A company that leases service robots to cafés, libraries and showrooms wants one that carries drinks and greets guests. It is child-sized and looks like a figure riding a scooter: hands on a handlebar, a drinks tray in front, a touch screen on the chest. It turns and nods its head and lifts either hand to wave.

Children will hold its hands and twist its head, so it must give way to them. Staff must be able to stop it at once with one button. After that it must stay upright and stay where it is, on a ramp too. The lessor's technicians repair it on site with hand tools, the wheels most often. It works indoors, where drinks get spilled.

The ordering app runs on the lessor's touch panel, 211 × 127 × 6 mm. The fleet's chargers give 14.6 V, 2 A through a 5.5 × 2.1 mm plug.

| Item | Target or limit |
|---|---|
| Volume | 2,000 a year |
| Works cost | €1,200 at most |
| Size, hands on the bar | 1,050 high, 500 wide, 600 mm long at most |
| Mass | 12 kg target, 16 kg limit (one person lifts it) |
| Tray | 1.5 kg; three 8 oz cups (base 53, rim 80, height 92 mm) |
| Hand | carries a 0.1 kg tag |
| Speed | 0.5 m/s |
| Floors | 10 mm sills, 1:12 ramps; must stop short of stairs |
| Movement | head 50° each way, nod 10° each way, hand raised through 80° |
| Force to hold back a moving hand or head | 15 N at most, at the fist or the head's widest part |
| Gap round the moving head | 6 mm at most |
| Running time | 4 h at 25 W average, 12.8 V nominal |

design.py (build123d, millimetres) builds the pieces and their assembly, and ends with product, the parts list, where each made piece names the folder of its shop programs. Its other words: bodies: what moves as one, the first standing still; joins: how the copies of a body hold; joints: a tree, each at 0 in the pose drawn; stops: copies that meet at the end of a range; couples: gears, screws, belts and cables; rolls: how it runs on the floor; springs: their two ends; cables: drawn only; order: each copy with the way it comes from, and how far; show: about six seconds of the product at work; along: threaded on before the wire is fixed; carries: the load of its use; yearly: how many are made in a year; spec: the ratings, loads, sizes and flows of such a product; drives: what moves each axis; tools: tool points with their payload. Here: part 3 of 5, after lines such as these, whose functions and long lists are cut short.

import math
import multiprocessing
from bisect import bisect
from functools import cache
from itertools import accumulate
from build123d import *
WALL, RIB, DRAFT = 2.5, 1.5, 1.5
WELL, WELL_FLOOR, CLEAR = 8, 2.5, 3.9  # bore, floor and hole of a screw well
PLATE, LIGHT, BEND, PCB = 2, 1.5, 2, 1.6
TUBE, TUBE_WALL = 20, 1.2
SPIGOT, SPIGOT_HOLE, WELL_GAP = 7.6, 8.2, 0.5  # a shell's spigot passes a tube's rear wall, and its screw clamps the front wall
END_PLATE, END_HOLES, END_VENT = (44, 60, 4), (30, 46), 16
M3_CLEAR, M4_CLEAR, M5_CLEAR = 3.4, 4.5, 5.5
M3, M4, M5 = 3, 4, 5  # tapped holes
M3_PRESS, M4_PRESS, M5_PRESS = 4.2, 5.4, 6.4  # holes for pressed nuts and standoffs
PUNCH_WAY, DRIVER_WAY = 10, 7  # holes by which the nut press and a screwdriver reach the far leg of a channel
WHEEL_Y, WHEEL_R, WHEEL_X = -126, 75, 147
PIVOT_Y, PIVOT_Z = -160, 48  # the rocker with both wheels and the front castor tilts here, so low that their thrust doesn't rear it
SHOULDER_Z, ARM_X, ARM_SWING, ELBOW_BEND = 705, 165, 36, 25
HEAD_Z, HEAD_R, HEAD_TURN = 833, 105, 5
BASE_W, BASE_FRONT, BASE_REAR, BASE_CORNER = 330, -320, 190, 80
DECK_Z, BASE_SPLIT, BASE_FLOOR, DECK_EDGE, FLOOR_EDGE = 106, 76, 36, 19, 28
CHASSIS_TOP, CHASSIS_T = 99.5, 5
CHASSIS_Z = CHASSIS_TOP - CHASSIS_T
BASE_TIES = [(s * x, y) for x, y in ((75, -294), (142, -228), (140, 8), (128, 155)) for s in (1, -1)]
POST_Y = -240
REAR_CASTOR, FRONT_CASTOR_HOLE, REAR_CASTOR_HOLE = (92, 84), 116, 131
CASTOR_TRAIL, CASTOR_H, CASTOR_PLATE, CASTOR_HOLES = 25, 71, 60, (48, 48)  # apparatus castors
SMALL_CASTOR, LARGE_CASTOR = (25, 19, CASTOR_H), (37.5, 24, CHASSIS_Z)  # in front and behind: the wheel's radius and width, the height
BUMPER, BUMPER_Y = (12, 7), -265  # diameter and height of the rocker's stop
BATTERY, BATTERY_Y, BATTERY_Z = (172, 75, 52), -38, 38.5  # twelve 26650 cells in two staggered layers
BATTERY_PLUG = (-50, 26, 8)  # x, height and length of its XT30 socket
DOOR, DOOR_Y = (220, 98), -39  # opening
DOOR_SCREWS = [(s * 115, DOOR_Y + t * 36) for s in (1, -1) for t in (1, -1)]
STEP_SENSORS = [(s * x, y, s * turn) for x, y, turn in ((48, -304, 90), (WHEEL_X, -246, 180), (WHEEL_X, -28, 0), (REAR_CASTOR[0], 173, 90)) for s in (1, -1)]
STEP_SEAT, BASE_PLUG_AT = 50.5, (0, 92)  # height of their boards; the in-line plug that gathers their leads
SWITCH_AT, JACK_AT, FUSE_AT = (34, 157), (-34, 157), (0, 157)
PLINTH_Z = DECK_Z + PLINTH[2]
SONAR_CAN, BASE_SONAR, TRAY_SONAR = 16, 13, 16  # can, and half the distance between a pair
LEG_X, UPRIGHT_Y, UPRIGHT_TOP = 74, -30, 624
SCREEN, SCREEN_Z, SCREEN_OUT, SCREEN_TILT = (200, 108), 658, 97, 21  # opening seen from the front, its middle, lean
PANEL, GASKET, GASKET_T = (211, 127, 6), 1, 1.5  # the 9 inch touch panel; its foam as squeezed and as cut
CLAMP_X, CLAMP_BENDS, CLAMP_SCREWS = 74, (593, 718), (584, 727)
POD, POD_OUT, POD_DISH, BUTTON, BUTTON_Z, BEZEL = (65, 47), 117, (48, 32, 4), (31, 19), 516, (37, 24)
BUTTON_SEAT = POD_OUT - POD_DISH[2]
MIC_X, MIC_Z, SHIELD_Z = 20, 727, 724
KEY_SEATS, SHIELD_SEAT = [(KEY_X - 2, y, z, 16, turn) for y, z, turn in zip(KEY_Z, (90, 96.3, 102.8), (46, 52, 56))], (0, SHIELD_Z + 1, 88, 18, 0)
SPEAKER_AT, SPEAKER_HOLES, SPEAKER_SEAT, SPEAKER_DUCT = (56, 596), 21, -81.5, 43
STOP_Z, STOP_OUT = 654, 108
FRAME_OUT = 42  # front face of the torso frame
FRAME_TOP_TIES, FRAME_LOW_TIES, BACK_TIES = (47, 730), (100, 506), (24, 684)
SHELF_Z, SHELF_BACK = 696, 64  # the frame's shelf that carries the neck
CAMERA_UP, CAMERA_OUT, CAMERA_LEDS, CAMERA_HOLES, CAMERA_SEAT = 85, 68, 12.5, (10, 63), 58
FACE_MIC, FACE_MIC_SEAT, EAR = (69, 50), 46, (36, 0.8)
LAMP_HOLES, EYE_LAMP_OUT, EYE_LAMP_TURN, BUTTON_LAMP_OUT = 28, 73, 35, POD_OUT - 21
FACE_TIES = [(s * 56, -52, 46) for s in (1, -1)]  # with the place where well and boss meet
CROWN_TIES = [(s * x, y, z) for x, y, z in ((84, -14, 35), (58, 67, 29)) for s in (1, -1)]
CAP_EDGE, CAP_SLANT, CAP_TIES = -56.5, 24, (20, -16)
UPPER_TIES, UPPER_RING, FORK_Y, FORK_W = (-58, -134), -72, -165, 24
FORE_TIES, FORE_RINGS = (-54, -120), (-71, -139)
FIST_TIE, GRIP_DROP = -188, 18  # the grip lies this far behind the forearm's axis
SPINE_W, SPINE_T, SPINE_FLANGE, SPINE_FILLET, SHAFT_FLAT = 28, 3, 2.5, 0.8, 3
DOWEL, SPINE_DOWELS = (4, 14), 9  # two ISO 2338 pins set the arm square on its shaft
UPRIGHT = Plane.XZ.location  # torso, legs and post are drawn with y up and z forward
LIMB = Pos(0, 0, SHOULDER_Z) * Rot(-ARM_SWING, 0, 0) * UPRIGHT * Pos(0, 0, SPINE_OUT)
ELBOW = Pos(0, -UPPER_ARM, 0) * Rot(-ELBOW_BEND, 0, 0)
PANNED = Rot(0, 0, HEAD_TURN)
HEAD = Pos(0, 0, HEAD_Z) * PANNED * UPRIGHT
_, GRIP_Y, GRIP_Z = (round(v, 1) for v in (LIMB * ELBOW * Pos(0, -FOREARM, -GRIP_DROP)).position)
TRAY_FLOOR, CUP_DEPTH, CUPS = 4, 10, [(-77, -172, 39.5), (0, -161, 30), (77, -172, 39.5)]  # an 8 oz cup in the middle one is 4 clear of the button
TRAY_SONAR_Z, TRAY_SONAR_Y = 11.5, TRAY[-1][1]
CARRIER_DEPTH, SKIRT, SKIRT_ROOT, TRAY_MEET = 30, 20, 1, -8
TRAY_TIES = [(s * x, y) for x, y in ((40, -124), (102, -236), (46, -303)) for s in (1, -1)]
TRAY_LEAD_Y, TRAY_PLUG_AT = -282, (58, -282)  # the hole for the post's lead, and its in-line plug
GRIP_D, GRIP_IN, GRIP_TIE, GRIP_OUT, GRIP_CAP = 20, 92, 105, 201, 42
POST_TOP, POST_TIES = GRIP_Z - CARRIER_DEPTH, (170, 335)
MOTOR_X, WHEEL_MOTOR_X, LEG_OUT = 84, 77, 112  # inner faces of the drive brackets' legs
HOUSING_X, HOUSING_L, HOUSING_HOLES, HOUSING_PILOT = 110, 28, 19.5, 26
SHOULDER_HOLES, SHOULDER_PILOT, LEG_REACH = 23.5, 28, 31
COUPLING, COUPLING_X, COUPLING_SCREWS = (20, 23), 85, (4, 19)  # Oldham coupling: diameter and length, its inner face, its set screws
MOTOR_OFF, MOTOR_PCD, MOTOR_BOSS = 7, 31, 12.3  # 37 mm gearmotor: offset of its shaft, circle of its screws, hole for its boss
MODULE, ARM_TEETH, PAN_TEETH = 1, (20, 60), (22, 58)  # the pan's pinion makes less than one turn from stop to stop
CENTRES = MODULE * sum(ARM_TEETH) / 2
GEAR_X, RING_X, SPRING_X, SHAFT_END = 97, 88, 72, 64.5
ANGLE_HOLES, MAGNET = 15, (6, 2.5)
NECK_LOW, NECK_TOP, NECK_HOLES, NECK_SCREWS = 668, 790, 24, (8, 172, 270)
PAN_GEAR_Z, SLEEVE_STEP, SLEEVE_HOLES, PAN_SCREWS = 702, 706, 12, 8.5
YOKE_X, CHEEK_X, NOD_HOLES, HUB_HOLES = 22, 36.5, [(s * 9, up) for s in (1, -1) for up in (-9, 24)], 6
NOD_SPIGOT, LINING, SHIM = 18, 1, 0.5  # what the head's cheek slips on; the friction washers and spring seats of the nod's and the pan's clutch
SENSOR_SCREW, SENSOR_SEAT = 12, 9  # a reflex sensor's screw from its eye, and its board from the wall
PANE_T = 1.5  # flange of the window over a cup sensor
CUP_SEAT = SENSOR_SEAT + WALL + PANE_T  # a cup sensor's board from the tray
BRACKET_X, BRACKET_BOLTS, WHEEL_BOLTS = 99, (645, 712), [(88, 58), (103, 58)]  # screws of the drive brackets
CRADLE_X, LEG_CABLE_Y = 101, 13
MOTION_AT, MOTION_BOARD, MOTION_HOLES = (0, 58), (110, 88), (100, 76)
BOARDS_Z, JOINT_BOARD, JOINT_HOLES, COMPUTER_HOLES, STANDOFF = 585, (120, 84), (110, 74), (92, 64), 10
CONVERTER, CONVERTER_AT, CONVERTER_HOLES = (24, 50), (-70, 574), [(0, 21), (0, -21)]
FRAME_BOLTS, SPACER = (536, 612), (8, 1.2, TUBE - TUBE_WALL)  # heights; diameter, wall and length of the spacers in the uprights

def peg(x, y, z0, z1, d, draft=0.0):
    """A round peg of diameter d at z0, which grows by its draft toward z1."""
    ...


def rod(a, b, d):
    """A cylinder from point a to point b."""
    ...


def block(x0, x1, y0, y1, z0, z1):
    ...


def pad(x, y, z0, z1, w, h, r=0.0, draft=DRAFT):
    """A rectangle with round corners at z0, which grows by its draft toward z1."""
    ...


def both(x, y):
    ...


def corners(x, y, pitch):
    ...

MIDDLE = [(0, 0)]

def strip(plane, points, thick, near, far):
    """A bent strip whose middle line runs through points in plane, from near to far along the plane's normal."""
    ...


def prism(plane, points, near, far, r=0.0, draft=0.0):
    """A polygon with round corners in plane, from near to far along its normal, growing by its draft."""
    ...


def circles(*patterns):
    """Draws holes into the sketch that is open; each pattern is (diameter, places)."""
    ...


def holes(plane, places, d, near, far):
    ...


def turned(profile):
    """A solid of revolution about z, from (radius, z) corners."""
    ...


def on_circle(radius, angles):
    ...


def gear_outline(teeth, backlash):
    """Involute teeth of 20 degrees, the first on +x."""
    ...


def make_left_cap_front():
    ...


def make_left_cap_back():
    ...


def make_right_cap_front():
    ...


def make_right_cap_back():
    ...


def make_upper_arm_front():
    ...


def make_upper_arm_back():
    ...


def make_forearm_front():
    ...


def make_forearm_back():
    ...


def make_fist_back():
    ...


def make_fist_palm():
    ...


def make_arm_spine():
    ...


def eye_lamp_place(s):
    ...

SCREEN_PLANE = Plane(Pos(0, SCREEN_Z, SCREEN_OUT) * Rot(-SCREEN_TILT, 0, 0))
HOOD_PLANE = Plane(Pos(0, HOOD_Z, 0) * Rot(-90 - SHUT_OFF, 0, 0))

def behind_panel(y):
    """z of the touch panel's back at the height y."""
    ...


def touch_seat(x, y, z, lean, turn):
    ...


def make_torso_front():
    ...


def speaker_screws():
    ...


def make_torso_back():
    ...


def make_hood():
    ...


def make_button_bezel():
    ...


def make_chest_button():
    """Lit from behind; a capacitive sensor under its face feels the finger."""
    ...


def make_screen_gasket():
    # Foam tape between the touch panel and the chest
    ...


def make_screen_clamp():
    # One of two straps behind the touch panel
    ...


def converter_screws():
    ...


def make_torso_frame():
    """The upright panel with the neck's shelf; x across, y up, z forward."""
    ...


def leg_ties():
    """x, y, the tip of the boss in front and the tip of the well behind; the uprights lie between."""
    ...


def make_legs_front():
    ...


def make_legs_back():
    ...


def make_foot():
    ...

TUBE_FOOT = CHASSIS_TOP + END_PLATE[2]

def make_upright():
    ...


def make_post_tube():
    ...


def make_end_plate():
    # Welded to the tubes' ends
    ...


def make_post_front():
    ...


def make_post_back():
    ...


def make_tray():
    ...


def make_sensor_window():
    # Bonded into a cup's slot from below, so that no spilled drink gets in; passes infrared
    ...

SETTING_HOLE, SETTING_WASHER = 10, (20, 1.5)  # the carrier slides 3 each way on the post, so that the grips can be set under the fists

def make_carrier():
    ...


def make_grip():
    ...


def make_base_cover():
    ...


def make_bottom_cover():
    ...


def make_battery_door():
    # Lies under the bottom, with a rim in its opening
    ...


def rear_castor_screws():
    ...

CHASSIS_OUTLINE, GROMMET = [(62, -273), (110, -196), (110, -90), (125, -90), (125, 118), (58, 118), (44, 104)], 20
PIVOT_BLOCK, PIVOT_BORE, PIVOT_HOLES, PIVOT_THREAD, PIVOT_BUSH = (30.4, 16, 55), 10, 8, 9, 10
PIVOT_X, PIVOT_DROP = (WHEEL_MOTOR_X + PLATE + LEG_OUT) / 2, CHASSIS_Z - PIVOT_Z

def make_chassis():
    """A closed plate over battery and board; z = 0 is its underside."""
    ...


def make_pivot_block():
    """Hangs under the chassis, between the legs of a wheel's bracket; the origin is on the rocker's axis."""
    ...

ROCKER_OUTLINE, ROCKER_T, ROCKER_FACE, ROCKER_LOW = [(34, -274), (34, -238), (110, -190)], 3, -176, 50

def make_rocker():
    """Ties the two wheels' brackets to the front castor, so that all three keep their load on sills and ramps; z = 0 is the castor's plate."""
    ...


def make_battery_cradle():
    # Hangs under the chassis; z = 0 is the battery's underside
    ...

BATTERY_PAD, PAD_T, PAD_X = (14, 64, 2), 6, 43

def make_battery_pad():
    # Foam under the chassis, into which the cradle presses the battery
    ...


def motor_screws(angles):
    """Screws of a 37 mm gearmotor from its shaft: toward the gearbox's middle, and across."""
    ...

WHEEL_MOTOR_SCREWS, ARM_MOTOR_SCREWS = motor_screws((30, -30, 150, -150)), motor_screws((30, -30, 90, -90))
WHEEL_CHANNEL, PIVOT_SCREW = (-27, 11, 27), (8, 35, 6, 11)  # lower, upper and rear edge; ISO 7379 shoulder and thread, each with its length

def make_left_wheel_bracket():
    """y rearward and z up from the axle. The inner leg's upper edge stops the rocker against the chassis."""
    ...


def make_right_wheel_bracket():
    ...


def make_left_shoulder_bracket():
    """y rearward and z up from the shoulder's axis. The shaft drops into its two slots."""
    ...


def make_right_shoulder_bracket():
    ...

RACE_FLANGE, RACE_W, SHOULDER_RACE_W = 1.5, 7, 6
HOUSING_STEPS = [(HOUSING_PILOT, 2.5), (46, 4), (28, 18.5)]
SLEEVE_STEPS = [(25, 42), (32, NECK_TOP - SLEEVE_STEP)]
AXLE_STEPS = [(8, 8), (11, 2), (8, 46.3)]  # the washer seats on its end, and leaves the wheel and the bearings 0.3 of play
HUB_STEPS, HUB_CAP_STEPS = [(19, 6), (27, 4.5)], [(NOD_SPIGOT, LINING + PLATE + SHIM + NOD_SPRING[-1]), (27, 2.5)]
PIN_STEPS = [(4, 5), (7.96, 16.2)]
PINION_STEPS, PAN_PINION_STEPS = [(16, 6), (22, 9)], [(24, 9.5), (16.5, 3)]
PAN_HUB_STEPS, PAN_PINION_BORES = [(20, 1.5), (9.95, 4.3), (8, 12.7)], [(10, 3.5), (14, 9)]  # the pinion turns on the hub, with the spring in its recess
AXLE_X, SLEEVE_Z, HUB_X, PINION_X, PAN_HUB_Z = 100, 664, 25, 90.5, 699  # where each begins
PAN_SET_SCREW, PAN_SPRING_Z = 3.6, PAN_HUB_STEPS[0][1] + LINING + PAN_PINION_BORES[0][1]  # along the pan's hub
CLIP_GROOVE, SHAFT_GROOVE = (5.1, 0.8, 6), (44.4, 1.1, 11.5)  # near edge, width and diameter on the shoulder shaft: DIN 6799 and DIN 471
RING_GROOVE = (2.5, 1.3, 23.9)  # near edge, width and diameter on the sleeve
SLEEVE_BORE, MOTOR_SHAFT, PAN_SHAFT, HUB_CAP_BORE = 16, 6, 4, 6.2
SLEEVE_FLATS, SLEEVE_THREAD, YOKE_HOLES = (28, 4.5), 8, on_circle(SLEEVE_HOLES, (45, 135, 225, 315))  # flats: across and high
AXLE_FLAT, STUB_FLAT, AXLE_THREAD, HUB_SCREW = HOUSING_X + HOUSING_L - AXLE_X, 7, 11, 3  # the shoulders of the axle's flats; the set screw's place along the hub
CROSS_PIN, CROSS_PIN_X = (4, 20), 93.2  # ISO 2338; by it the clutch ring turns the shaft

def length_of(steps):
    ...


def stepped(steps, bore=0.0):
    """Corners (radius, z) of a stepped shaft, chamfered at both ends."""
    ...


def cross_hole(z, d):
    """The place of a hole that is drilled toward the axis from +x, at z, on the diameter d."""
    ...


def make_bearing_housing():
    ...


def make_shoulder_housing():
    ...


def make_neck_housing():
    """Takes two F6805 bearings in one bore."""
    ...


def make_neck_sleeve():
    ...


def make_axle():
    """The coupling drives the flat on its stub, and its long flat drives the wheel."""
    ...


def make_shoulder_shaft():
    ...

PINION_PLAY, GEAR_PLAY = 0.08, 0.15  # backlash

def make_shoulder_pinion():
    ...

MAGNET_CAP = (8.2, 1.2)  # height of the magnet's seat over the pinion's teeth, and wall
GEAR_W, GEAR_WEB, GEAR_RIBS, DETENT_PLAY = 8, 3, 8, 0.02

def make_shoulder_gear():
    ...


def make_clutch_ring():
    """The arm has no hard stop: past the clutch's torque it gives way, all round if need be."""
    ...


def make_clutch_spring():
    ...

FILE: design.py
def make_pan_gear():
    """z = 0 is the underside of the teeth. Its hub stands on the upper bearing, and its lug meets two screw heads."""
    seat, step = SHELF_Z - PLATE + RACE_FLANGE - PAN_GEAR_Z, SLEEVE_STEP - PAN_GEAR_Z
    ((low, _), (high, _)), flat = SLEEVE_STEPS, SLEEVE_FLATS[0] / 2 + 0.08
    with BuildPart() as gear:
        extrude(gear_outline(PAN_TEETH[1], GEAR_PLAY), GEAR_W, dir=(0, 0, 1))
        add([peg(0, 0, 3, GEAR_W, 51, 2) - peg(0, 0, 3, GEAR_W, 36.5, -2)], mode=Mode.SUBTRACT)
        add([peg(0, 0, seat, 1, 28.4, 1), pad(0, NECK_HOLES, -5, 1, 8, 3.5, 1, 1)])
        add([peg(0, 0, seat, step, low + 0.25), peg(0, 0, step, GEAR_W, high + 0.3, 1) & block(-flat, flat, -high, high, step, GEAR_W)], mode=Mode.SUBTRACT)
    return gear.part


def make_nod_yoke():
    """Stands on the neck sleeve; y rearward and z up from the nod axis."""
    x, low = YOKE_X + PLATE / 2, NECK_TOP - HEAD_Z + PLATE / 2
    with BuildPart() as yoke:
        add(strip(Plane.XZ, [(-x, 10), (-x, low), (x, low), (x, 30)], PLATE, -15, 15))
        with BuildSketch(Plane.XY.offset(NECK_TOP - HEAD_Z)):
            circles((SLEEVE_BORE, MIDDLE), (3.2, YOKE_HOLES))
        extrude(amount=PLATE, mode=Mode.SUBTRACT)
        with BuildSketch(Plane.YZ.offset(YOKE_X)):  # the gearmotor's side
            circles((PUNCH_WAY, MIDDLE), (M3_CLEAR, NOD_HOLES))
        extrude(amount=PLATE, mode=Mode.SUBTRACT)
        with BuildSketch(Plane.YZ.offset(-YOKE_X)):  # the pin's side
            Circle(M4_PRESS / 2)
        extrude(amount=-PLATE, mode=Mode.SUBTRACT)
    return yoke.part


def make_nod_hub():
    d, _ = HUB_STEPS[0]
    with BuildPart() as hub:
        with BuildSketch(Plane.XZ):
            Polygon(*stepped(HUB_STEPS, MOTOR_SHAFT), align=None)
        revolve(axis=Axis.Z)
        with Locations(cross_hole(HUB_SCREW, d)):  # set screw
            Hole(M4 / 2, d / 2)
        with PolarLocations(HUB_HOLES, 2, 90):
            Hole(M3 / 2)
    return hub.part


def make_nod_cap():
    """Screwed home on the hub, it squeezes the spring by 8 mm: a pushed head slips at 1.25 N m, under the 1.5 that the worm bears.
    At 25 N/mm, the 0.25 that cheek, washer and spigot may be off changes this by 3%."""
    with BuildPart() as cap:
        with BuildSketch(Plane.XZ):
            Polygon(*stepped(HUB_CAP_STEPS, HUB_CAP_BORE), align=None)
        revolve(axis=Axis.Z)
        with PolarLocations(HUB_HOLES, 2, 90):
            Hole(M3_CLEAR / 2)
    return cap.part


PIN_HEAD, PIN_RELIEF = (10, 3), (1.5, 3)  # across flats and high; long and across


def make_nod_pin():
    """M4 into the yoke; the head bracket's bush turns on it, and its head carries a magnet."""
    (d, thread), (journal, length) = PIN_STEPS
    relief, neck = thread - PIN_RELIEF[0], PIN_RELIEF[1] / 2
    with BuildPart() as pin:
        with BuildSketch(Plane.XZ):
            Polygon((0, 0), (d / 2 - 0.5, 0), (d / 2, 0.5), (d / 2, relief), (neck, relief), (neck, thread),
                    (journal / 2, thread), (journal / 2, thread + length), (0, thread + length), align=None)
        revolve(axis=Axis.Z)
        with BuildSketch(Plane.XY.offset(thread + length)):
            RegularPolygon(PIN_HEAD[0] / 2, 6, major_radius=False)
        extrude(amount=PIN_HEAD[1])
    return pin.part


RIM_R, WHEEL_W, WHEEL_HUB = 68, 26, 9
WHEEL_WEB, SPOKE_ROOT = 2.2, 0.6  # the web runs into rim and hub with a radius of half its thickness; the radius round the ribs


def rim_outside():
    """Corners (radius, z) of the rim's outside, with the bead that keys the tyre."""
    half = [(RIM_R, WHEEL_W / 2), (RIM_R + 0.2, 1.5), (RIM_R + 1.4, 1)]
    return [*((r, -z) for r, z in half), *half[::-1]]


def make_wheel():
    inside = [(RIM_R - 1.8, WHEEL_W / 2), (RIM_R - 2.1, WHEEL_WEB / 2), (7.4, WHEEL_WEB / 2), (7.2, WHEEL_HUB), (0, WHEEL_HUB)]
    with BuildPart() as wheel:
        with BuildSketch(Plane.XZ) as section:
            Polygon(*rim_outside(), *inside, (0, -WHEEL_HUB), (5.6, -WHEEL_HUB), (7.2, 1 - WHEEL_HUB), *((r, -z) for r, z in inside[2::-1]), align=None)
            fillet([v for v in section.vertices() if math.isclose(abs(v.Y), WHEEL_WEB / 2)], WHEEL_WEB / 2)
        revolve(axis=Axis.Z)
        with PolarLocations(0, 6):
            add([pad(36.8, 0, 8, 0, 60, RIB, 0, 1), pad(36.8, 0, -7, 0, 60, RIB, 0, 1)])
        fillet(wheel.edges(Select.NEW), SPOKE_ROOT)
        add(peg(0, 0, -WHEEL_HUB, WHEEL_HUB, 8.05) - block(SHAFT_FLAT + 0.03, 5, -5, 5, -10, 10), mode=Mode.SUBTRACT)
    return wheel.part


def make_tyre():
    """Moulded onto the wheel."""
    edge, half = RIM_R + 2, WHEEL_W / 2
    with BuildPart() as tyre:
        with BuildSketch(Plane.XZ):
            with BuildLine():
                Polyline((edge, -half), *rim_outside(), (edge, half))
                ThreePointArc((edge, half), (WHEEL_R, 0), (edge, -half))
            make_face()
        revolve(axis=Axis.Z)
    return tyre.part


# Boards, bare: the parts stand on +z

def bare_board(outline, places):
    with BuildPart() as board:
        with BuildSketch():
            add(outline)
            with Locations(places):
                Circle(1.6, mode=Mode.SUBTRACT)
        extrude(amount=PCB)
    return board.part


ANGLE_BOARD, LAMP_BOARD = (38, 22), (26, 64)


def make_motion_board():
    return bare_board(RectangleRounded(*MOTION_BOARD, 2), corners(0, 0, MOTION_HOLES))


def make_joint_board():
    return bare_board(RectangleRounded(*JOINT_BOARD, 2), corners(0, 0, JOINT_HOLES))


def make_angle_board():
    return bare_board(RectangleRounded(*ANGLE_BOARD, 2), both(ANGLE_HOLES, 0))


def make_lamp_board():
    return bare_board(RectangleRounded(*LAMP_BOARD, 10), [(0, LAMP_HOLES), (0, -LAMP_HOLES)])


# Bought parts. A screw's origin is under its head, and its shank points to -z. Only outsides and mountings are drawn

def cross_recess(top, d):
    return [block(-0.4 * d, 0.4 * d, -0.1 * d, 0.1 * d, top - 0.4 * d, top + 1), block(-0.1 * d, 0.1 * d, -0.4 * d, 0.4 * d, top - 0.4 * d, top + 1)]


def hexagon(flats, z0, z1):
    return prism(Plane.XY, on_circle(flats / math.sqrt(3), range(0, 360, 60)), z0, z1)


@cache
def make_tapping_screw(d, length):
    head, high = 0.95 * d, 0.83 * d
    with BuildPart() as screw:
        add(turned([(0, -length), (0.1 * d, -length), (d / 2, 0.8 * d - length), (d / 2, 0), (head, 0), (head, 0.55 * high), (0.65 * head, high), (0, high)]))
        add(cross_recess(high, d), mode=Mode.SUBTRACT)
    return screw.part

def shank(d, length):
    return [(0, -length), (0.38 * d, -length), (d / 2, 0.12 * d - length), (d / 2, 0)]


@cache
def make_pan_screw(d, length):
    head, high = {3: (2.8, 2.4), 4: (4, 3.1), 5: (4.75, 3.7)}[d]
    with BuildPart() as screw:
        add(turned([*shank(d, length), (head, 0), (head, 0.45 * high), (0.6 * head, high), (0, high)]))
        add(cross_recess(high, d), mode=Mode.SUBTRACT)
    return screw.part


@cache
def make_cap_screw(d, length):
    head, key = {3: (2.75, 2.5), 4: (3.5, 3), 5: (4.25, 4)}[d]
    with BuildPart() as screw:
        add(turned([*shank(d, length), (head, 0), (head, d), (0, d)]))
        add(hexagon(key, 0.45 * d, d), mode=Mode.SUBTRACT)
    return screw.part


@cache
def make_set_screw(d, length):
    with BuildPart() as screw:
        add(turned([*shank(d, length), (0, 0)]))
        add(hexagon(d / 2, -d / 2, 0), mode=Mode.SUBTRACT)
    return screw.part


@cache
def make_nut(d, flats, high):
    with BuildPart() as nut:
        add(hexagon(flats, 0, high))
        add(peg(0, 0, 0, high, d), mode=Mode.SUBTRACT)
    return nut.part


@cache
def make_ring(bore, *steps):
    """Washers, standoffs, pressed nuts, bushes, magnets and bearing rings: (diameter, from z, to z) for each step."""
    with BuildPart() as ring:
        add(turned([(bore / 2, steps[0][1]), *((d / 2, z) for d, *ends in steps for z in ends), (bore / 2, steps[-1][2])]))
    return ring.part


@cache
def make_clip(groove, outside, thick, gap):
    with BuildPart() as clip:
        add(make_ring(groove, (outside, 0, thick)))
        add(block(0, outside, -gap / 2, gap / 2, 0, thick), mode=Mode.SUBTRACT)
    return clip.part


SPACER_STUD, SPACER_THREAD = 5, 7


def make_hex_spacer(length):
    with BuildPart() as spacer:
        add([hexagon(5.5, 0, length), peg(0, 0, -SPACER_STUD, 0, M3)])
        add(peg(0, 0, length - SPACER_THREAD, length, M3), mode=Mode.SUBTRACT)
    return spacer.part


def tapped(places, d, depth):
    """The tapped holes in a bought unit's face."""
    return [{"male": False, "d": d, "pitch": 0.5, "from": [x, y, 0], "to": [x, y, -depth]} for x, y in places]


GEARMOTOR_HOLES, PAN_MOTOR_HOLES, NOD_MOTOR_HOLES = motor_screws(range(30, 360, 60)), both(PAN_SCREWS, 0), [(up, side) for side, up in NOD_HOLES]


# Diameter and length of gearbox, motor and tail; a wheel's motor has a brake and an encoder there
ARM_MOTOR_STEPS, WHEEL_MOTOR_STEPS = ((37, 26), (34, 31), (12, 2)), ((37, 24), (34, 31), (28, 13), (31, 7))


@cache
def make_gearmotor(steps):
    """37 mm spur gearmotor; the gearbox's middle lies toward +x of its shaft."""
    ends = [0, *accumulate(length for _, length in steps)]
    with BuildPart() as motor:
        add([*(peg(MOTOR_OFF, 0, -near, -far, d) for (d, _), near, far in zip(steps, ends, ends[1:])), peg(0, 0, 0, 6, 12)])
        add([peg(0, 0, -8, 6, 6.04), *holes(Plane.XY, GEARMOTOR_HOLES, 3, -6, 0)], mode=Mode.SUBTRACT)
    return motor.part


def make_pan_gearmotor():
    with BuildPart() as motor:
        add([peg(0, 0, 0, -23, 25), peg(0, 0, -23, -54, 24.4), peg(0, 0, 0, 2.3, 7)])
        add([peg(0, 0, -6, 3, 4.04), *holes(Plane.XY, PAN_MOTOR_HOLES, 3, -6, 0)], mode=Mode.SUBTRACT)
    return motor.part


def make_worm_gearmotor():
    """Its motor points along +x."""
    with BuildPart() as motor:
        add([pad(8, 0, 0, -21.5, 46, 32, 3, 0), rod((31, 0, -10.75), (62, 0, -10.75), 24.4)])
        add([peg(0, 0, -14, 0, 6.04), *holes(Plane.XY, NOD_MOTOR_HOLES, 3, -6, 0)], mode=Mode.SUBTRACT)
    return motor.part


@cache
def make_motor_shaft(d, inside, outside, flat):
    """A gearmotor's output, with its flat toward +x."""
    with BuildPart() as shaft:
        add(peg(0, 0, -inside, outside, d - 0.02))
        add(block(d / 2 - 0.5, d, -d, d, outside - flat, outside), mode=Mode.SUBTRACT)
    return shaft.part


def make_coupling():
    """Its two hubs and the sliding disc between them are drawn as one, with the set screws toward +x."""
    d, length = COUPLING
    with BuildPart() as coupling:
        add(peg(0, 0, 0, length, d))
        add([peg(0, 0, 0, 8.5, MOTOR_SHAFT), peg(0, 0, length - 8.5, length, AXLE_STEPS[0][0] + 0.02)], mode=Mode.SUBTRACT)
        add([rod((0, 0, z), (d, 0, z), M4) for z in COUPLING_SCREWS], mode=Mode.SUBTRACT)
    return coupling.part


def make_pivot_screw():
    d, shoulder, size, length = PIVOT_SCREW
    with BuildPart() as screw:
        add(make_ring(0, (size, -shoulder - length, -shoulder), (d - 0.03, -shoulder, 0), (13, 0, 5.5)))
        add(hexagon(4, 2.2, 5.5), mode=Mode.SUBTRACT)
    return screw.part


def make_castor_plate():
    with BuildPart() as plate:
        add([pad(0, 0, 0, -2, CASTOR_PLATE, CASTOR_PLATE, 6, 0), peg(0, 0, -2, -8, 40), peg(0, 0, -8, -12, 10), peg(0, 0, -12, -14, 15)])
        add(holes(Plane.XY, corners(0, 0, CASTOR_HOLES), 6.3, -3, 1), mode=Mode.SUBTRACT)
    return plate.part


def make_castor_fork(r, width, height):
    axle, inside = r - height, width / 2 + 0.2
    cheek = [(-13, -10), (13, -10), (CASTOR_TRAIL + 8, axle - 7), (CASTOR_TRAIL - 8, axle - 7)]
    with BuildPart() as fork:
        add([peg(0, 0, -8.05, -11.95, 42), *(prism(Plane.YZ, cheek, x, x + 2, 3) for x in (-inside - 2, inside))])
        add(rod((-inside - 2, CASTOR_TRAIL, axle), (inside + 2, CASTOR_TRAIL, axle), 6))
        add(peg(0, 0, -8, -13, 10.06), mode=Mode.SUBTRACT)
    return fork.part


def make_castor_wheel(r, width):
    with BuildPart() as wheel:
        Cylinder(r, width)
        fillet(wheel.edges().filter_by(GeomType.CIRCLE), 5)
        Hole(3.03)
    return wheel.part


def make_battery():
    x, z, length = BATTERY_PLUG
    with BuildPart() as battery:
        add(pad(0, 0, 0, BATTERY[2], *BATTERY[:2], 4, 0))
        fillet(battery.edges().group_by(Axis.Z)[0], 3)
        add(block(x - 5, x + 5, BATTERY[1] / 2, BATTERY[1] / 2 + length, z - 2.6, z + 2.6))
    return battery.part


def make_cable_clip():
    """Its cables run along x."""
    with BuildPart() as clip:
        add([block(-6.5, 6.5, -6.5, 6.5, 0, 1.5), block(-3, 3, -6.2, 6.2, 1.5, 9.7)])
        add(block(-3, 3, -5, 5, 1.5, 8.5), mode=Mode.SUBTRACT)
    return clip.part


def make_tube_plug():
    bore = TUBE - 2 * TUBE_WALL
    with BuildPart() as plug:
        add([pad(0, 0, 0, 2.5, TUBE, TUBE, 2 * TUBE_WALL, 0), pad(0, 0, -7, 0, bore, bore, TUBE_WALL, 0)])
    return plug.part


def make_touch_sensor():
    with BuildPart() as sensor:
        add(block(-7.5, 7.5, -5.5, 5.5, -3, 0))
    return sensor.part


def make_touch_panel():
    with BuildPart() as panel:
        add([pad(0, 0, 0, -PANEL[2], *PANEL[:2], 2, 0), pad(0, -10, -PANEL[2], -PANEL[2] - 5, 90, 55, 2, 0)])
    return panel.part


def make_computer():
    with BuildPart() as computer:
        add([pad(0, 0, 0, PCB, COMPUTER_HOLES[0] + 8, COMPUTER_HOLES[1] + 8, 3, 0), pad(0, 0, PCB, 5, 44, 36, 1, 0)])
        add([block(x - 0.6, x + 0.6, -15, 15, 5, 13) for x in range(-16, 17, 4)])  # heat sink
        add([block(x - 6, x + 6, y - 3, y + 3, PCB, 8) for x in (-30, -10, 10, 30) for y in (-31, 31)])  # sockets
        add(holes(Plane.XY, corners(0, 0, COMPUTER_HOLES), 3.2, -1, 3), mode=Mode.SUBTRACT)
    return computer.part


def make_speaker():
    with BuildPart() as speaker:
        add([pad(0, 0, 0, 1.6, 50, 50, 4, 0), turned([(0, 1), (22, 1), (13, 9), (13, 18), (0, 18)])])
        add([turned([(0, 0), (20.5, 0), (7, 6), (0, 4)]), *holes(Plane.XY, corners(0, 0, [2 * SPEAKER_HOLES] * 2), 3.2, -1, 2)], mode=Mode.SUBTRACT)
    return speaker.part


def make_camera():
    """A board with lens and two white lamps; its front is z = 0, the lens at the origin."""
    x, down, reach = CAMERA_HOLES[0], CAMERA_HOLES[1] - CAMERA_UP, CAMERA_OUT - CAMERA_SEAT
    with BuildPart() as camera:
        add([pad(0, 0, 0, -PCB, 31, 9, 4.4, 0), pad(0, down / 2 - 3, 0, -PCB, 28, 2 - down, 2, 0), peg(0, 0, 0, reach + 0.8, 10)])
        add([peg(u, v, 0, reach + 0.6, 4.9) for u, v in both(CAMERA_LEDS, 0)])
        add([peg(0, 0, reach - 0.7, reach + 1, 5, 35), *holes(Plane.XY, both(x, down), 3.2, -2, 1)], mode=Mode.SUBTRACT)
    return camera.part


@cache
def make_ranger(half, drop):
    """Two ultrasonic cans on a board."""
    with BuildPart() as ranger:
        add([pad(0, -drop, 0, -PCB, 2 * half + 19, 18, 1.5, 0), *(peg(x, y, 0, 12, SONAR_CAN) for x, y in both(half, 0))])
        add([peg(x, y, 11, 12, SONAR_CAN - 3) for x, y in both(half, 0)], mode=Mode.SUBTRACT)
    return ranger.part


def make_reflex_sensor():
    with BuildPart() as sensor:
        add([pad(0, -5.5, 0, -PCB, 11, 23, 1, 0), pad(0, 0, 0, SENSOR_SEAT + WALL - 0.3, 3.9, 7.9, 1, 0)])
        add(holes(Plane.XY, [(0, -SENSOR_SCREW)], 3.2, -2, 1), mode=Mode.SUBTRACT)
    return sensor.part


def make_converter():
    with BuildPart() as converter:
        add([pad(0, 0, 0, PCB, *CONVERTER, 2, 0), pad(0, 4, PCB, 9, 20, 22, 1, 0), block(-6, 6, -16, -10, PCB, 8)])
        add(holes(Plane.XY, CONVERTER_HOLES, 3.2, -1, 3), mode=Mode.SUBTRACT)
    return converter.part


INLINE_PLUG = (24, 7)  # length and height of a mated pair


def make_inline_plug(ways):
    """Its leads run along y."""
    with BuildPart() as plug:
        add(pad(0, 0, 0, INLINE_PLUG[1], 2.5 * ways + 3, INLINE_PLUG[0], 1, 0))
    return plug.part


def make_rocker_switch():
    with BuildPart() as switch:
        add([block(-10.5, 10.5, -7.5, 7.5, 0, 2), block(-9.5, 9.5, -6.35, 6.35, -11, 0), *(block(x - 0.4, x + 0.4, -2.4, 2.4, -17.1, -11) for x in (-3.5, 3.5))])
        add(prism(Plane.XZ, [(-8.3, 2), (8.3, 2), (8.3, 5.1), (-8.3, 3.1)], -5, 5))
    return switch.part


def make_charge_socket():
    with BuildPart() as socket:
        add(make_ring(0, (6.5, -13, -8), (8, -8, 0), (10, 0, 2)))
        add(peg(0, 0, -7, 2, 5.6) - peg(0, 0, -7, 1, 2), mode=Mode.SUBTRACT)
    return socket.part


def make_switch_boot():
    with BuildPart() as boot:
        add(pad(0, 0, 0, 6.5, 25, 19, 2, -4))
        add(block(-10.5, 10.5, -7.5, 7.5, 0, 5.5), mode=Mode.SUBTRACT)
    return boot.part


def make_socket_cap():
    with BuildPart() as cap:
        add(turned([(0, 2), (4.85, 2), (4.85, 0), (6.5, 0), (6.5, 3.5), (0, 3.5)]))
    return cap.part


def make_stop_button():
    with BuildPart() as button:
        add(turned([(0, -30), (7.4, -30), (7.4, -13), (8, -13), (8, 0), (11, 0), (11, 5), (7, 5), (7, 11), (15, 11), (15, 16), (12, 19), (0, 20)]))
    return button.part


# Where the copies stand. Left comes before right; the robot's left is +x

def at(point, way, x_dir=None):
    """A place whose z points along way."""
    return Plane(point, x_dir=x_dir, z_dir=way).location


SIDES = (1, -1)
UP, DOWN, AHEAD, ASTERN = (0, 0, 1), (0, 0, -1), (0, -1, 0), (0, 1, 0)
ARM_FRONT = (0, -math.cos(math.radians(ARM_SWING)), math.sin(math.radians(ARM_SWING)))
MESH = 90 + 180 / ARM_TEETH[0]  # turns a shoulder pinion's gap toward its gear, and its set screw to the rear
PINION_BACK = (0, math.sin(math.radians(MESH)), math.cos(math.radians(MESH)))
FLIP = Rot(0, 180, 0)
BASE, TRAY_AT, POST_AT = Pos(0, 0, BASE_SPLIT), Pos(0, 0, GRIP_Z), Pos(0, POST_Y, 0) * UPRIGHT
NECK, HOOD = Pos(0, 0, HEAD_Z) * PANNED, UPRIGHT * HOOD_PLANE.location
ARMS = [Pos(s * ARM_X, 0, 0) * LIMB for s in SIDES]
CASTORS = [Pos(0, POST_Y, CASTOR_H), *(Pos(x, y, CHASSIS_Z) for x, y in both(*REAR_CASTOR))]
CASTOR_AXLES = [castor * at((0, CASTOR_TRAIL, r - height), (1, 0, 0)) for castor, (r, _, height) in zip(CASTORS, (SMALL_CASTOR, LARGE_CASTOR, LARGE_CASTOR))]
TUBES = [Pos(x, y, 0) for x, y in (*both(LEG_X, UPRIGHT_Y), (0, POST_Y))]
MOTION = Pos(*MOTION_AT, CHASSIS_TOP - STANDOFF) * FLIP
JOINT = UPRIGHT * Pos(0, BOARDS_Z, FRAME_OUT - STANDOFF) * FLIP
CONVERTER_SEAT = UPRIGHT * Pos(*CONVERTER_AT, FRAME_OUT - PLATE + STANDOFF)
PAN_HUB = Pos(0, CENTRES, PAN_HUB_Z) * Rot(0, 0, 90 - HEAD_TURN * PAN_TEETH[1] / PAN_TEETH[0])
PAN_PINION, PAN_COIL = (PAN_HUB * Pos(0, 0, z) for z in (PAN_HUB_STEPS[0][1] + LINING, PAN_SPRING_Z))
PAN_CAP = PAN_PINION * Pos(0, 0, PAN_PINION_STEPS[0][1])
NOD_MOTOR = NECK * at((YOKE_X, 0, 0), (1, 0, 0), UP)
NOD_HUB = NECK * at((HUB_X, 0, 0), (1, 0, 0), UP)
NOD_CAP = NOD_HUB * Pos(0, 0, length_of(HUB_STEPS))
NOD_COIL = NOD_CAP * Pos(0, 0, LINING + PLATE + SHIM)
NOD_PIN = NECK * at((PIN_STEPS[0][1] - YOKE_X - PLATE, 0, 0), (-1, 0, 0), UP)
SENSOR_POSTS = {"shoulder": 25, "pan": 30, "nod": 12}  # lengths of the standoffs under the angle boards


def on_axle(s, x, x_dir=DOWN):
    return at((s * x, WHEEL_Y, WHEEL_R), (s, 0, 0), x_dir)


def on_pivot(s, x):
    return at((s * x, PIVOT_Y, PIVOT_Z), (s, 0, 0), DOWN)


def on_shoulder(s, x, x_dir=ARM_FRONT):
    return at((s * x, 0, SHOULDER_Z), (s, 0, 0), x_dir)


def on_pinion(s, x, x_dir=PINION_BACK):
    return at((s * x, 0, SHOULDER_Z - CENTRES), (s, 0, 0), x_dir)


def spread(frame, places, z, way=1):
    """Places in a frame's xy plane at the height z, pointing up or down its z."""
    return [frame * Pos(x, y, z) * (Pos() if way > 0 else FLIP) for x, y in places]


def radial(frame, z, r):
    """A set screw whose top is r out along the frame's x."""
    return frame * at((r, 0, z), (1, 0, 0))


HOUSINGS = [on(s, HOUSING_X + RACE_FLANGE, ASTERN) for on in (on_axle, on_shoulder) for s in SIDES]
HOUSING_CIRCLES = [r for r in (HOUSING_HOLES, SHOULDER_HOLES) for _ in SIDES]
RACES = [place for on in (on_axle, on_shoulder) for s in SIDES for place in (on(s, HOUSING_X), on(s, HOUSING_X + HOUSING_L) * FLIP)]
NECK_RACES = [Pos(0, 0, NECK_LOW), Pos(0, 0, SHELF_Z - PLATE + RACE_FLANGE) * FLIP]
ANGLE_BOARDS = [*(on_shoulder(s, MOTOR_X - SENSOR_POSTS["shoulder"] - PCB, (0, s, 0)) for s in SIDES),
                Pos(0, CENTRES, SHELF_Z - PLATE + SENSOR_POSTS["pan"] + PCB) * Rot(180, 0, 0), NECK * at((-CHEEK_X - SENSOR_POSTS["nod"] - PCB, 0, 0), (1, 0, 0), ASTERN)]
LAMP_BOARDS = [*(HEAD * eye_lamp_place(s) for s in SIDES), UPRIGHT * Pos(0, BUTTON_Z, BUTTON_LAMP_OUT - PCB)]
REFLEX_SENSORS = [*(Pos(x, y, STEP_SEAT) * Rot(0, 0, turn) * Rot(180, 0, 0) for x, y, turn in STEP_SENSORS),
                  *(TRAY_AT * Pos(x, y, TRAY_FLOOR - CUP_DEPTH - WALL - CUP_SEAT) for x, y, _ in CUPS)]
TOUCH_SENSORS = [UPRIGHT * Pos(0, BUTTON_Z, BUTTON_SEAT + 2.2), UPRIGHT * touch_seat(*SHIELD_SEAT), *(UPRIGHT * touch_seat(*seat) * Rot(0, 0, 90) for seat in KEY_SEATS)]
MICROPHONES = [*spread(UPRIGHT, both(MIC_X, MIC_Z), 80), *spread(HEAD, both(*FACE_MIC), FACE_MIC_SEAT)]
BASE_PLUG, TRAY_PLUG = Pos(*BASE_PLUG_AT, BASE_FLOOR + WALL), Pos(*TRAY_PLUG_AT, POST_TOP + WALL) * Rot(0, 0, 90)
SPEAKER_PLUGS = [at((s * LEG_X, UPRIGHT_Y + TUBE / 2, sum(FRAME_BOLTS) / 2), ASTERN, (-1, 0, 0)) for s in SIDES]
PIVOT_BUSHES = [place for s in SIDES for place in (on_pivot(s, PIVOT_X - PIVOT_BLOCK[0] / 2), on_pivot(s, PIVOT_X + PIVOT_BLOCK[0] / 2) * FLIP)]
CLIP_X, CLIP_YS, POST_CLIP, FLOOR_CLIPS, UPRIGHT_CLIP_Z = 118, (-56, -6), (36, -192), [(100, -220), (120, -24)], 455
CABLE_CLIPS = [*(at((x, y, CHASSIS_Z), DOWN, ASTERN) for x, y in (*(p for y in CLIP_YS for p in both(CLIP_X, y)), POST_CLIP)),
               *(at((s * x, y, BASE_FLOOR + WALL), UP, ASTERN) for x, y in FLOOR_CLIPS for s in SIDES),
               at((LEG_X - TUBE / 2, UPRIGHT_Y, UPRIGHT_CLIP_Z), (-1, 0, 0), UP)]
MAGNETS = [*(on_shoulder(s, SHAFT_END) * FLIP for s in SIDES), PAN_CAP * Pos(0, 0, MAGNET_CAP[0]),
           NOD_PIN * Pos(0, 0, length_of(PIN_STEPS) + PIN_HEAD[1])]
SHAFT_CLIPS, SHAFT_RINGS = ([on_shoulder(s, SHAFT_END + near + gap) * Rot(0, 0, 180) for s in SIDES] for (near, *_), gap in ((CLIP_GROOVE, 0.1), (SHAFT_GROOVE, 0.05)))

# Pressed nuts and standoffs
ROCKER_BOLTS = [(s * x, z) for s in SIDES for x, z in WHEEL_BOLTS]
M4_NUTS = [*(p for h, r in zip(HOUSINGS, HOUSING_CIRCLES) for p in spread(h, both(r, 0), LEG_OUT - HOUSING_X - RACE_FLANGE, -1)),
           *spread(UPRIGHT, ROCKER_BOLTS, -ROCKER_FACE - PLATE, -1), *spread(UPRIGHT, [(s * BRACKET_X, z) for s in SIDES for z in BRACKET_BOLTS], FRAME_OUT - 2 * PLATE, -1),
           *spread(Pos(), both(CRADLE_X, UPRIGHT_Y), CHASSIS_TOP), NECK * at((-YOKE_X, 0, 0), (1, 0, 0))]
M3_NUTS = spread(UPRIGHT, both(*BACK_TIES), PLATE - SHELF_BACK)
BOARD_POSTS = [*spread(Pos(), corners(*MOTION_AT, MOTION_HOLES), CHASSIS_TOP, -1), *spread(UPRIGHT, corners(0, BOARDS_Z, JOINT_HOLES), FRAME_OUT, -1),
               *spread(UPRIGHT, corners(0, BOARDS_Z, COMPUTER_HOLES) + converter_screws(), FRAME_OUT - PLATE)]
SHOULDER_POSTS, PAN_POSTS, NOD_POSTS = ([p for board in boards for p in spread(board, both(ANGLE_HOLES, 0), PCB + SENSOR_POSTS[name], -1)]
                                        for name, boards in (("shoulder", ANGLE_BOARDS[:2]), ("pan", ANGLE_BOARDS[2:3]), ("nod", ANGLE_BOARDS[3:])))
M5_NUTS = [*spread(CASTORS[0], corners(0, 0, CASTOR_HOLES), ROCKER_T), *spread(Pos(), rear_castor_screws(), CHASSIS_TOP)]

# Machine screws
MOTOR_SCREWS = [*(p for s in SIDES for p in spread(on_axle(s, WHEEL_MOTOR_X), WHEEL_MOTOR_SCREWS, PLATE)), *(p for s in SIDES for p in spread(on_pinion(s, MOTOR_X, DOWN), ARM_MOTOR_SCREWS, PLATE)),
                *spread(Pos(0, CENTRES, 0), PAN_MOTOR_HOLES, SHELF_Z), *spread(NOD_MOTOR, NOD_MOTOR_HOLES, PLATE)]
BOARD_SCREWS = [*spread(MOTION, corners(0, 0, MOTION_HOLES), PCB), *spread(JOINT, corners(0, 0, JOINT_HOLES), PCB),
                *spread(UPRIGHT, corners(0, BOARDS_Z, COMPUTER_HOLES), FRAME_OUT - PLATE + STANDOFF + PCB), *(p for b in ANGLE_BOARDS for p in spread(b, both(ANGLE_HOLES, 0), 0, -1)),
                *spread(CONVERTER_SEAT, CONVERTER_HOLES, PCB)]
HOUSING_SCREWS = [p for h, r in zip(HOUSINGS, HOUSING_CIRCLES) for p in spread(h, both(r, 0), HOUSING_STEPS[0][1] + HOUSING_STEPS[1][1])]
CHASSIS_SCREWS = [*spread(Pos(), both(CRADLE_X, UPRIGHT_Y), CHASSIS_Z - LIGHT, -1), *(p for tube in TUBES for p in spread(tube, corners(0, 0, END_HOLES), CHASSIS_Z, -1))]
POST_SCREWS = spread(TUBES[2], corners(0, 0, END_HOLES), POST_TOP + WALL + SETTING_WASHER[1])
CASTOR_WASHERS, CASTOR_SCREWS = ([p for castor in CASTORS for p in spread(castor, corners(0, 0, CASTOR_HOLES), z, -1)] for z in (-2, -3))
COUPLING_SET_SCREWS = [radial(on_axle(s, COUPLING_X), z, flat + 6) for s in SIDES for z, flat in zip(COUPLING_SCREWS, (MOTOR_SHAFT / 2 - 0.5, SHAFT_FLAT))]
SHOULDER_SCREWS = spread(UPRIGHT, [(s * BRACKET_X, z) for s in SIDES for z in BRACKET_BOLTS], FRAME_OUT)
FRAME_PLACES = [(s * LEG_X, z) for s in SIDES for z in FRAME_BOLTS]
NECK_CAP_SCREWS = spread(Pos(), on_circle(NECK_HOLES, NECK_SCREWS), SHELF_Z)
YOKE_SCREWS = spread(PANNED, YOKE_HOLES, NECK_TOP + PLATE)
HUB_SCREWS = spread(NOD_CAP, [(0, HUB_HOLES), (0, -HUB_HOLES)], length_of(HUB_CAP_STEPS))
SPINE_PINS = [p for arm in ARMS for p in spread(arm, both(SPINE_DOWELS, 0), SPINE_T / 2 + 1.5 - DOWEL[1])]
BACK_SCREWS = spread(UPRIGHT, both(*BACK_TIES), -SHELF_BACK - WELL_FLOOR, -1)

# Tapping screws, by their length
SENSOR_SCREWS = [p for sensor in REFLEX_SENSORS for p in spread(sensor, [(0, -SENSOR_SCREW)], -PCB, -1)]
LAMP_SCREWS = [p for board in LAMP_BOARDS for p in spread(board, [(0, LAMP_HOLES), (0, -LAMP_HOLES)], 0, -1)]
CAMERA_SCREWS = spread(HEAD, both(*CAMERA_HOLES), CAMERA_SEAT - PCB, -1)
SPEAKER_SCREWS = spread(UPRIGHT, speaker_screws(), SPEAKER_SEAT + 1.6)
DOOR_TAPPERS = spread(Pos(), DOOR_SCREWS, BASE_FLOOR - WALL, -1)
CLAMP_TAPPERS = [p for bend, up in zip(CLAMP_BENDS, CLAMP_SCREWS) for p in spread(UPRIGHT, both(CLAMP_X, up), behind_panel(bend) - LIGHT, -1)]
TRAY_SCREWS = spread(TRAY_AT, TRAY_TIES, TRAY_MEET - WELL_FLOOR, -1)
BOTTOM_SCREWS = spread(BASE, BASE_TIES, 4 - WELL_FLOOR, -1)
HEAD_SCREWS = [HEAD * Pos(x, y, meet - WELL_FLOOR) * FLIP for x, y, meet in FACE_TIES + CROWN_TIES]
LEG_SCREWS = [UPRIGHT * Pos(x, y, tip - WELL_FLOOR) * FLIP for x, y, _, tip in leg_ties()]
POST_TAPPERS = spread(POST_AT, [(0, y) for y in POST_TIES], -TUBE / 2 - WELL_GAP - WELL_FLOOR, -1)
TORSO_SCREWS = [*spread(UPRIGHT, both(*FRAME_TOP_TIES), FRAME_OUT - PLATE, -1), *spread(UPRIGHT, both(*FRAME_LOW_TIES), FRAME_OUT - PLATE - WELL_FLOOR, -1)]
BEHIND_SPINE = -SPINE_T / 2 - WELL_FLOOR
CAP_SCREWS, UPPER_SCREWS = ([p for arm in ARMS for p in spread(arm, [(0, y) for y in ties], BEHIND_SPINE, -1)] for ties in (CAP_TIES, UPPER_TIES))
FORE_SCREWS = [p for arm in ARMS for p in spread(arm * ELBOW, [(0, y) for y in (*FORE_TIES, FIST_TIE)], BEHIND_SPINE, -1)]


def begun(make):
    """Starts a slow piece on another core, where the system can. The function returned waits for it."""
    if "fork" not in multiprocessing.get_all_start_methods() or multiprocessing.current_process().daemon:
        return make
    inlet, outlet = multiprocessing.Pipe(duplex=False)
    with outlet:
        multiprocessing.get_context("fork").Process(target=lambda: outlet.send(make().solids()), daemon=True).start()
    return lambda: Part(inlet.recv())


if __name__ == "__main__":
    make_torso_front, make_torso_back, make_tray, make_carrier = map(begun, (make_torso_front, make_torso_back, make_tray, make_carrier))
    make_legs_front, make_legs_back, make_forearm_front, make_forearm_back = map(begun, (make_legs_front, make_legs_back, make_forearm_front, make_forearm_back))
    tapper, pan, cap = make_tapping_screw, make_pan_screw, make_cap_screw
    standoff = lambda length: make_ring(3, (M3_PRESS, 0, length))
    each = lambda piece, places: [place * piece for place in places]
    forearms = [arm * ELBOW for arm in ARMS]
    assembly = Compound(children=[
        Pos(0, 0, CHASSIS_Z) * make_chassis(),  # Chassis-1
        BASE * make_base_cover(),  # Base cover-1
        BASE * make_bottom_cover(),  # Bottom cover-1
        Pos(0, DOOR_Y, BASE_FLOOR) * make_battery_door(),  # Battery door-1
        Pos(0, UPRIGHT_Y, BATTERY_Z) * make_battery_cradle(),  # Battery cradle-1
        Pos(0, BATTERY_Y, BATTERY_Z) * make_battery(),  # Battery-1
        *each(make_battery_pad(), spread(Pos(), both(PAD_X, BATTERY_Y), CHASSIS_Z - PAD_T)),  # Battery pad
        MOTION * make_motion_board(),  # Motion board-1
        Pos(*SWITCH_AT, PLINTH_Z) * make_rocker_switch(),  # Main switch-1
        Pos(*SWITCH_AT, PLINTH_Z) * make_switch_boot(),  # Splash boot-1
        Pos(*JACK_AT, PLINTH_Z) * make_charge_socket(),  # Charge socket-1
        Pos(*JACK_AT, PLINTH_Z) * make_socket_cap(),  # Splash cap-1
        Pos(*JACK_AT, PLINTH_Z - WALL) * FLIP * make_nut(8, 13, 4),  # Socket nut-1
        Pos(*FUSE_AT, PLINTH_Z) * make_ring(0, (10, -28, -11), (12, -11, 0), (15, 0, 3), (12.5, 3, 9)),  # Fuse holder-1
        Pos(*FUSE_AT, PLINTH_Z - WALL) * FLIP * make_nut(12, 16, 3),  # Fuse holder nut-1
        BASE_PLUG * make_inline_plug(12),  # Bottom plug-1
        TRAY_PLUG * make_inline_plug(7),  # Tray plug-1
        *each(make_inline_plug(2), SPEAKER_PLUGS),  # Speaker plug
        Pos(LEG_X, LEG_CABLE_Y, CHASSIS_Z) * make_ring(16, (23, -1.5, 0), (GROMMET, 0, CHASSIS_T), (23, CHASSIS_T, CHASSIS_T + 1.5)),  # Grommet-1
        *each(make_cable_clip(), CABLE_CLIPS),  # Cable clip
        at((0, BASE_FRONT + 12.5, BASE_SPLIT), AHEAD, (1, 0, 0)) * make_ranger(BASE_SONAR, 0),  # Base ranger-1
        *each(make_reflex_sensor(), REFLEX_SENSORS),  # Reflex sensor
        *each(make_sensor_window(), spread(TRAY_AT, [(x, y) for x, y, _ in CUPS], TRAY_FLOOR - CUP_DEPTH - WALL - PANE_T)),  # Sensor window
        Pos(0, 0, CASTOR_H) * make_rocker(),  # Rocker-1
        Pos(0, BUMPER_Y, CHASSIS_Z) * make_ring(0, (BUMPER[0], -BUMPER[1], 0)),  # Bumper-1
        *each(make_pivot_block(), [Pos(s * PIVOT_X, PIVOT_Y, PIVOT_Z) * Rot(0, 0, 90 - s * 90) for s in SIDES]),  # Pivot block
        *each(make_ring(8.02, (15, -1, 0), (PIVOT_BORE, 0, PIVOT_BUSH - 1)), PIVOT_BUSHES),  # Pivot bush
        *each(make_pivot_screw(), [on_pivot(s, LEG_OUT + PLATE) for s in SIDES]),  # Pivot screw
        *each(make_nut(6, 10, 7), [on_pivot(s, WHEEL_MOTOR_X) * FLIP for s in SIDES]),  # Pivot nut
        CASTORS[0] * make_castor_plate(),  # Castor plate-1
        CASTORS[0] * make_castor_fork(*SMALL_CASTOR),  # Castor fork-1
        CASTOR_AXLES[0] * make_castor_wheel(*SMALL_CASTOR[:2]),  # Castor wheel-1
        *each(make_castor_plate(), CASTORS[1:]),  # Rear castor plate
        *each(make_castor_fork(*LARGE_CASTOR), CASTORS[1:]),  # Rear castor fork
        *each(make_castor_wheel(*LARGE_CASTOR[:2]), CASTOR_AXLES[1:]),  # Rear castor wheel
        Pos(BRACKET_X, WHEEL_Y, WHEEL_R) * make_left_wheel_bracket(),  # Left wheel bracket-1
        Pos(-BRACKET_X, WHEEL_Y, WHEEL_R) * make_right_wheel_bracket(),  # Right wheel bracket-1
        *each(make_gearmotor(WHEEL_MOTOR_STEPS), [on_axle(s, WHEEL_MOTOR_X) for s in SIDES]),  # Wheel motor
        *each(make_motor_shaft(6, 7.9, 16, 9), [on_axle(s, WHEEL_MOTOR_X) for s in SIDES]),  # Wheel motor shaft
        *each(make_coupling(), [on_axle(s, COUPLING_X) for s in SIDES]),  # Coupling

        *each(make_bearing_housing(), HOUSINGS[:2]),  # Bearing housing
        *each(make_ring(12.6, (25, 0, RACE_FLANGE), (22, RACE_FLANGE, RACE_W)), RACES[:4]),  # Bearing outer ring
        *each(make_ring(8, (12.5, 0, RACE_W)), RACES[:4]),  # Bearing inner ring
        *each(make_axle(), [on_axle(s, AXLE_X) for s in SIDES]),  # Axle
        *each(make_wheel(), [on_axle(s, WHEEL_X) for s in SIDES]),  # Wheel
        *each(make_tyre(), [on_axle(s, WHEEL_X) for s in SIDES]),  # Tyre
        *each(make_ring(4.3, (12, 0, 1)), [on_axle(s, AXLE_X + length_of(AXLE_STEPS)) for s in SIDES]),  # Axle washer
        *each(pan(4, 10), [on_axle(s, AXLE_X + length_of(AXLE_STEPS) + 1) for s in SIDES]),  # Axle screw
        *each(make_end_plate(), [*(tube * Pos(0, 0, CHASSIS_TOP) for tube in TUBES), Pos(0, POST_Y, POST_TOP - END_PLATE[2])]),  # End plate
        *each(make_upright(), [tube * Pos(0, 0, TUBE_FOOT) for tube in TUBES[:2]]),  # Upright
        *each(make_tube_plug(), [tube * Pos(0, 0, UPRIGHT_TOP) for tube in TUBES[:2]]),  # Tube plug
        Pos(0, POST_Y, TUBE_FOOT) * make_post_tube(),  # Post tube-1
        *each(make_foot(), spread(Pos(), both(LEG_X, 0), DECK_Z)),  # Foot
        UPRIGHT * make_legs_front(),  # Legs front-1
        UPRIGHT * make_legs_back(),  # Legs back-1
        POST_AT * make_post_front(),  # Post front-1
        POST_AT * make_post_back(),  # Post back-1
        TRAY_AT * make_carrier(),  # Carrier-1
        TRAY_AT * make_tray(),  # Tray-1
        at((0, TRAY_SONAR_Y + 14.5, GRIP_Z + TRAY_SONAR_Z), AHEAD, (1, 0, 0)) * make_ranger(TRAY_SONAR, 4),  # Tray ranger-1
        *each(make_grip(), [at((s * GRIP_OUT, GRIP_Y, GRIP_Z), (s, 0, 0), UP) for s in SIDES]),  # Grip
        UPRIGHT * make_torso_frame(),  # Torso frame-1
        UPRIGHT * make_torso_front(),  # Torso front-1
        UPRIGHT * make_torso_back(),  # Torso back-1
        HOOD * make_hood(),  # Hood-1
        UPRIGHT * SCREEN_PLANE.location * Pos(0, 0, -GASKET_T) * make_screen_gasket(),  # Screen gasket-1
        UPRIGHT * SCREEN_PLANE.location * Pos(0, 0, -GASKET) * make_touch_panel(),  # Touch panel-1
        *each(make_screen_clamp(), spread(UPRIGHT, both(CLAMP_X, SCREEN_Z), SCREEN_OUT)),  # Screen clamp
        UPRIGHT * Pos(0, BUTTON_Z, BUTTON_SEAT) * make_button_bezel(),  # Button bezel-1
        UPRIGHT * Pos(0, BUTTON_Z, BUTTON_SEAT - 4.5) * make_chest_button(),  # Chest button-1
        *each(make_touch_sensor(), TOUCH_SENSORS),  # Touch sensor
        *each(make_lamp_board(), LAMP_BOARDS),  # Lamp board
        *each(make_ring(0, (6, 0, 2.7)), MICROPHONES),  # Microphone
        UPRIGHT * Pos(0, BOARDS_Z, FRAME_OUT - PLATE + STANDOFF) * make_computer(),  # Computer-1
        CONVERTER_SEAT * make_converter(),  # Converter-1
        JOINT * make_joint_board(),  # Joint board-1
        *each(make_speaker(), spread(UPRIGHT, both(*SPEAKER_AT), SPEAKER_SEAT)),  # Speaker
        UPRIGHT * Pos(0, STOP_Z, -STOP_OUT) * FLIP * make_stop_button(),  # Stop button-1
        UPRIGHT * Pos(0, STOP_Z, WALL - STOP_OUT) * make_nut(16, 19, 4),  # Stop button nut-1
        Pos(BRACKET_X, 0, SHOULDER_Z) * make_left_shoulder_bracket(),  # Left shoulder bracket-1
        Pos(-BRACKET_X, 0, SHOULDER_Z) * make_right_shoulder_bracket(),  # Right shoulder bracket-1
        *each(make_gearmotor(ARM_MOTOR_STEPS), [on_pinion(s, MOTOR_X, DOWN) for s in SIDES]),  # Shoulder motor
        *each(make_motor_shaft(6, 7.9, 21, 14), [on_pinion(s, MOTOR_X) for s in SIDES]),  # Shoulder motor shaft
        *each(make_shoulder_pinion(), [on_pinion(s, PINION_X) for s in SIDES]),  # Shoulder pinion
        *each(make_shoulder_housing(), HOUSINGS[2:]),  # Shoulder housing
        *each(make_ring(15.9, (26.5, 0, RACE_FLANGE), (24, RACE_FLANGE, SHOULDER_RACE_W)), RACES[4:]),  # Shoulder bearing outer ring
        *each(make_ring(12, (15.8, 0, SHOULDER_RACE_W)), RACES[4:]),  # Shoulder bearing inner ring
        *each(make_clip(SHAFT_GROOVE[2], 15, 1, 2), SHAFT_RINGS),  # Shaft ring
        *each(make_shoulder_shaft(), [on_shoulder(s, SHAFT_END) for s in SIDES]),  # Shoulder shaft
        *each(make_shoulder_gear(), [on_shoulder(s, GEAR_X) for s in SIDES]),  # Shoulder gear
        *each(make_ring(0, (CROSS_PIN[0], 0, CROSS_PIN[1])), [on_shoulder(s, CROSS_PIN_X) * cross_hole(0, -CROSS_PIN[1]) for s in SIDES]),  # Cross pin
        *each(make_clutch_ring(), [on_shoulder(s, RING_X) for s in SIDES]),  # Clutch ring
        *each(make_clutch_spring(), [on_shoulder(s, SPRING_X) for s in SIDES]),  # Clutch spring
        *each(make_ring(8.4, (16, 0, 1.6)), [on_shoulder(s, SPRING_X - 1.6) for s in SIDES]),  # Spring washer
        *each(make_clip(6, 12, 0.7, 5.26), SHAFT_CLIPS),  # Shaft clip
        *each(make_ring(0, (MAGNET[0], 0, MAGNET[1])), MAGNETS),  # Magnet
        *each(make_angle_board(), ANGLE_BOARDS),  # Angle board
        *each(make_arm_spine(), ARMS),  # Arm spine
        *each(make_ring(0, (DOWEL[0], 0, DOWEL[1])), SPINE_PINS),  # Spine dowel
        ARMS[0] * make_left_cap_front(),  # Left cap front-1
        ARMS[0] * make_left_cap_back(),  # Left cap back-1
        ARMS[1] * make_right_cap_front(),  # Right cap front-1
        ARMS[1] * make_right_cap_back(),  # Right cap back-1
        *each(make_upper_arm_front(), ARMS),  # Upper arm front
        *each(make_upper_arm_back(), ARMS),  # Upper arm back
        *each(make_forearm_front(), forearms),  # Forearm front
        *each(make_forearm_back(), forearms),  # Forearm back
        *each(make_fist_back(), forearms),  # Fist back
        *each(make_fist_palm(), forearms),  # Fist palm
        Pos(0, 0, NECK_LOW + RACE_FLANGE) * make_neck_housing(),  # Neck housing-1
        *each(make_ring(28.9, (40, 0, RACE_FLANGE), (37, RACE_FLANGE, RACE_W)), NECK_RACES),  # Neck bearing outer ring
        *each(make_ring(25, (28.8, 0, RACE_W)), NECK_RACES),  # Neck bearing inner ring
        PANNED * Pos(0, 0, SLEEVE_Z) * make_neck_sleeve(),  # Neck sleeve-1
        Pos(0, 0, SLEEVE_Z + RING_GROOVE[0] + 0.05) * make_clip(RING_GROOVE[2], 28.6, 1.2, 3),  # Neck ring-1
        PANNED * Pos(0, 0, PAN_GEAR_Z) * make_pan_gear(),  # Pan gear-1
        Pos(0, CENTRES, SHELF_Z - PLATE) * make_pan_gearmotor(),  # Pan motor-1
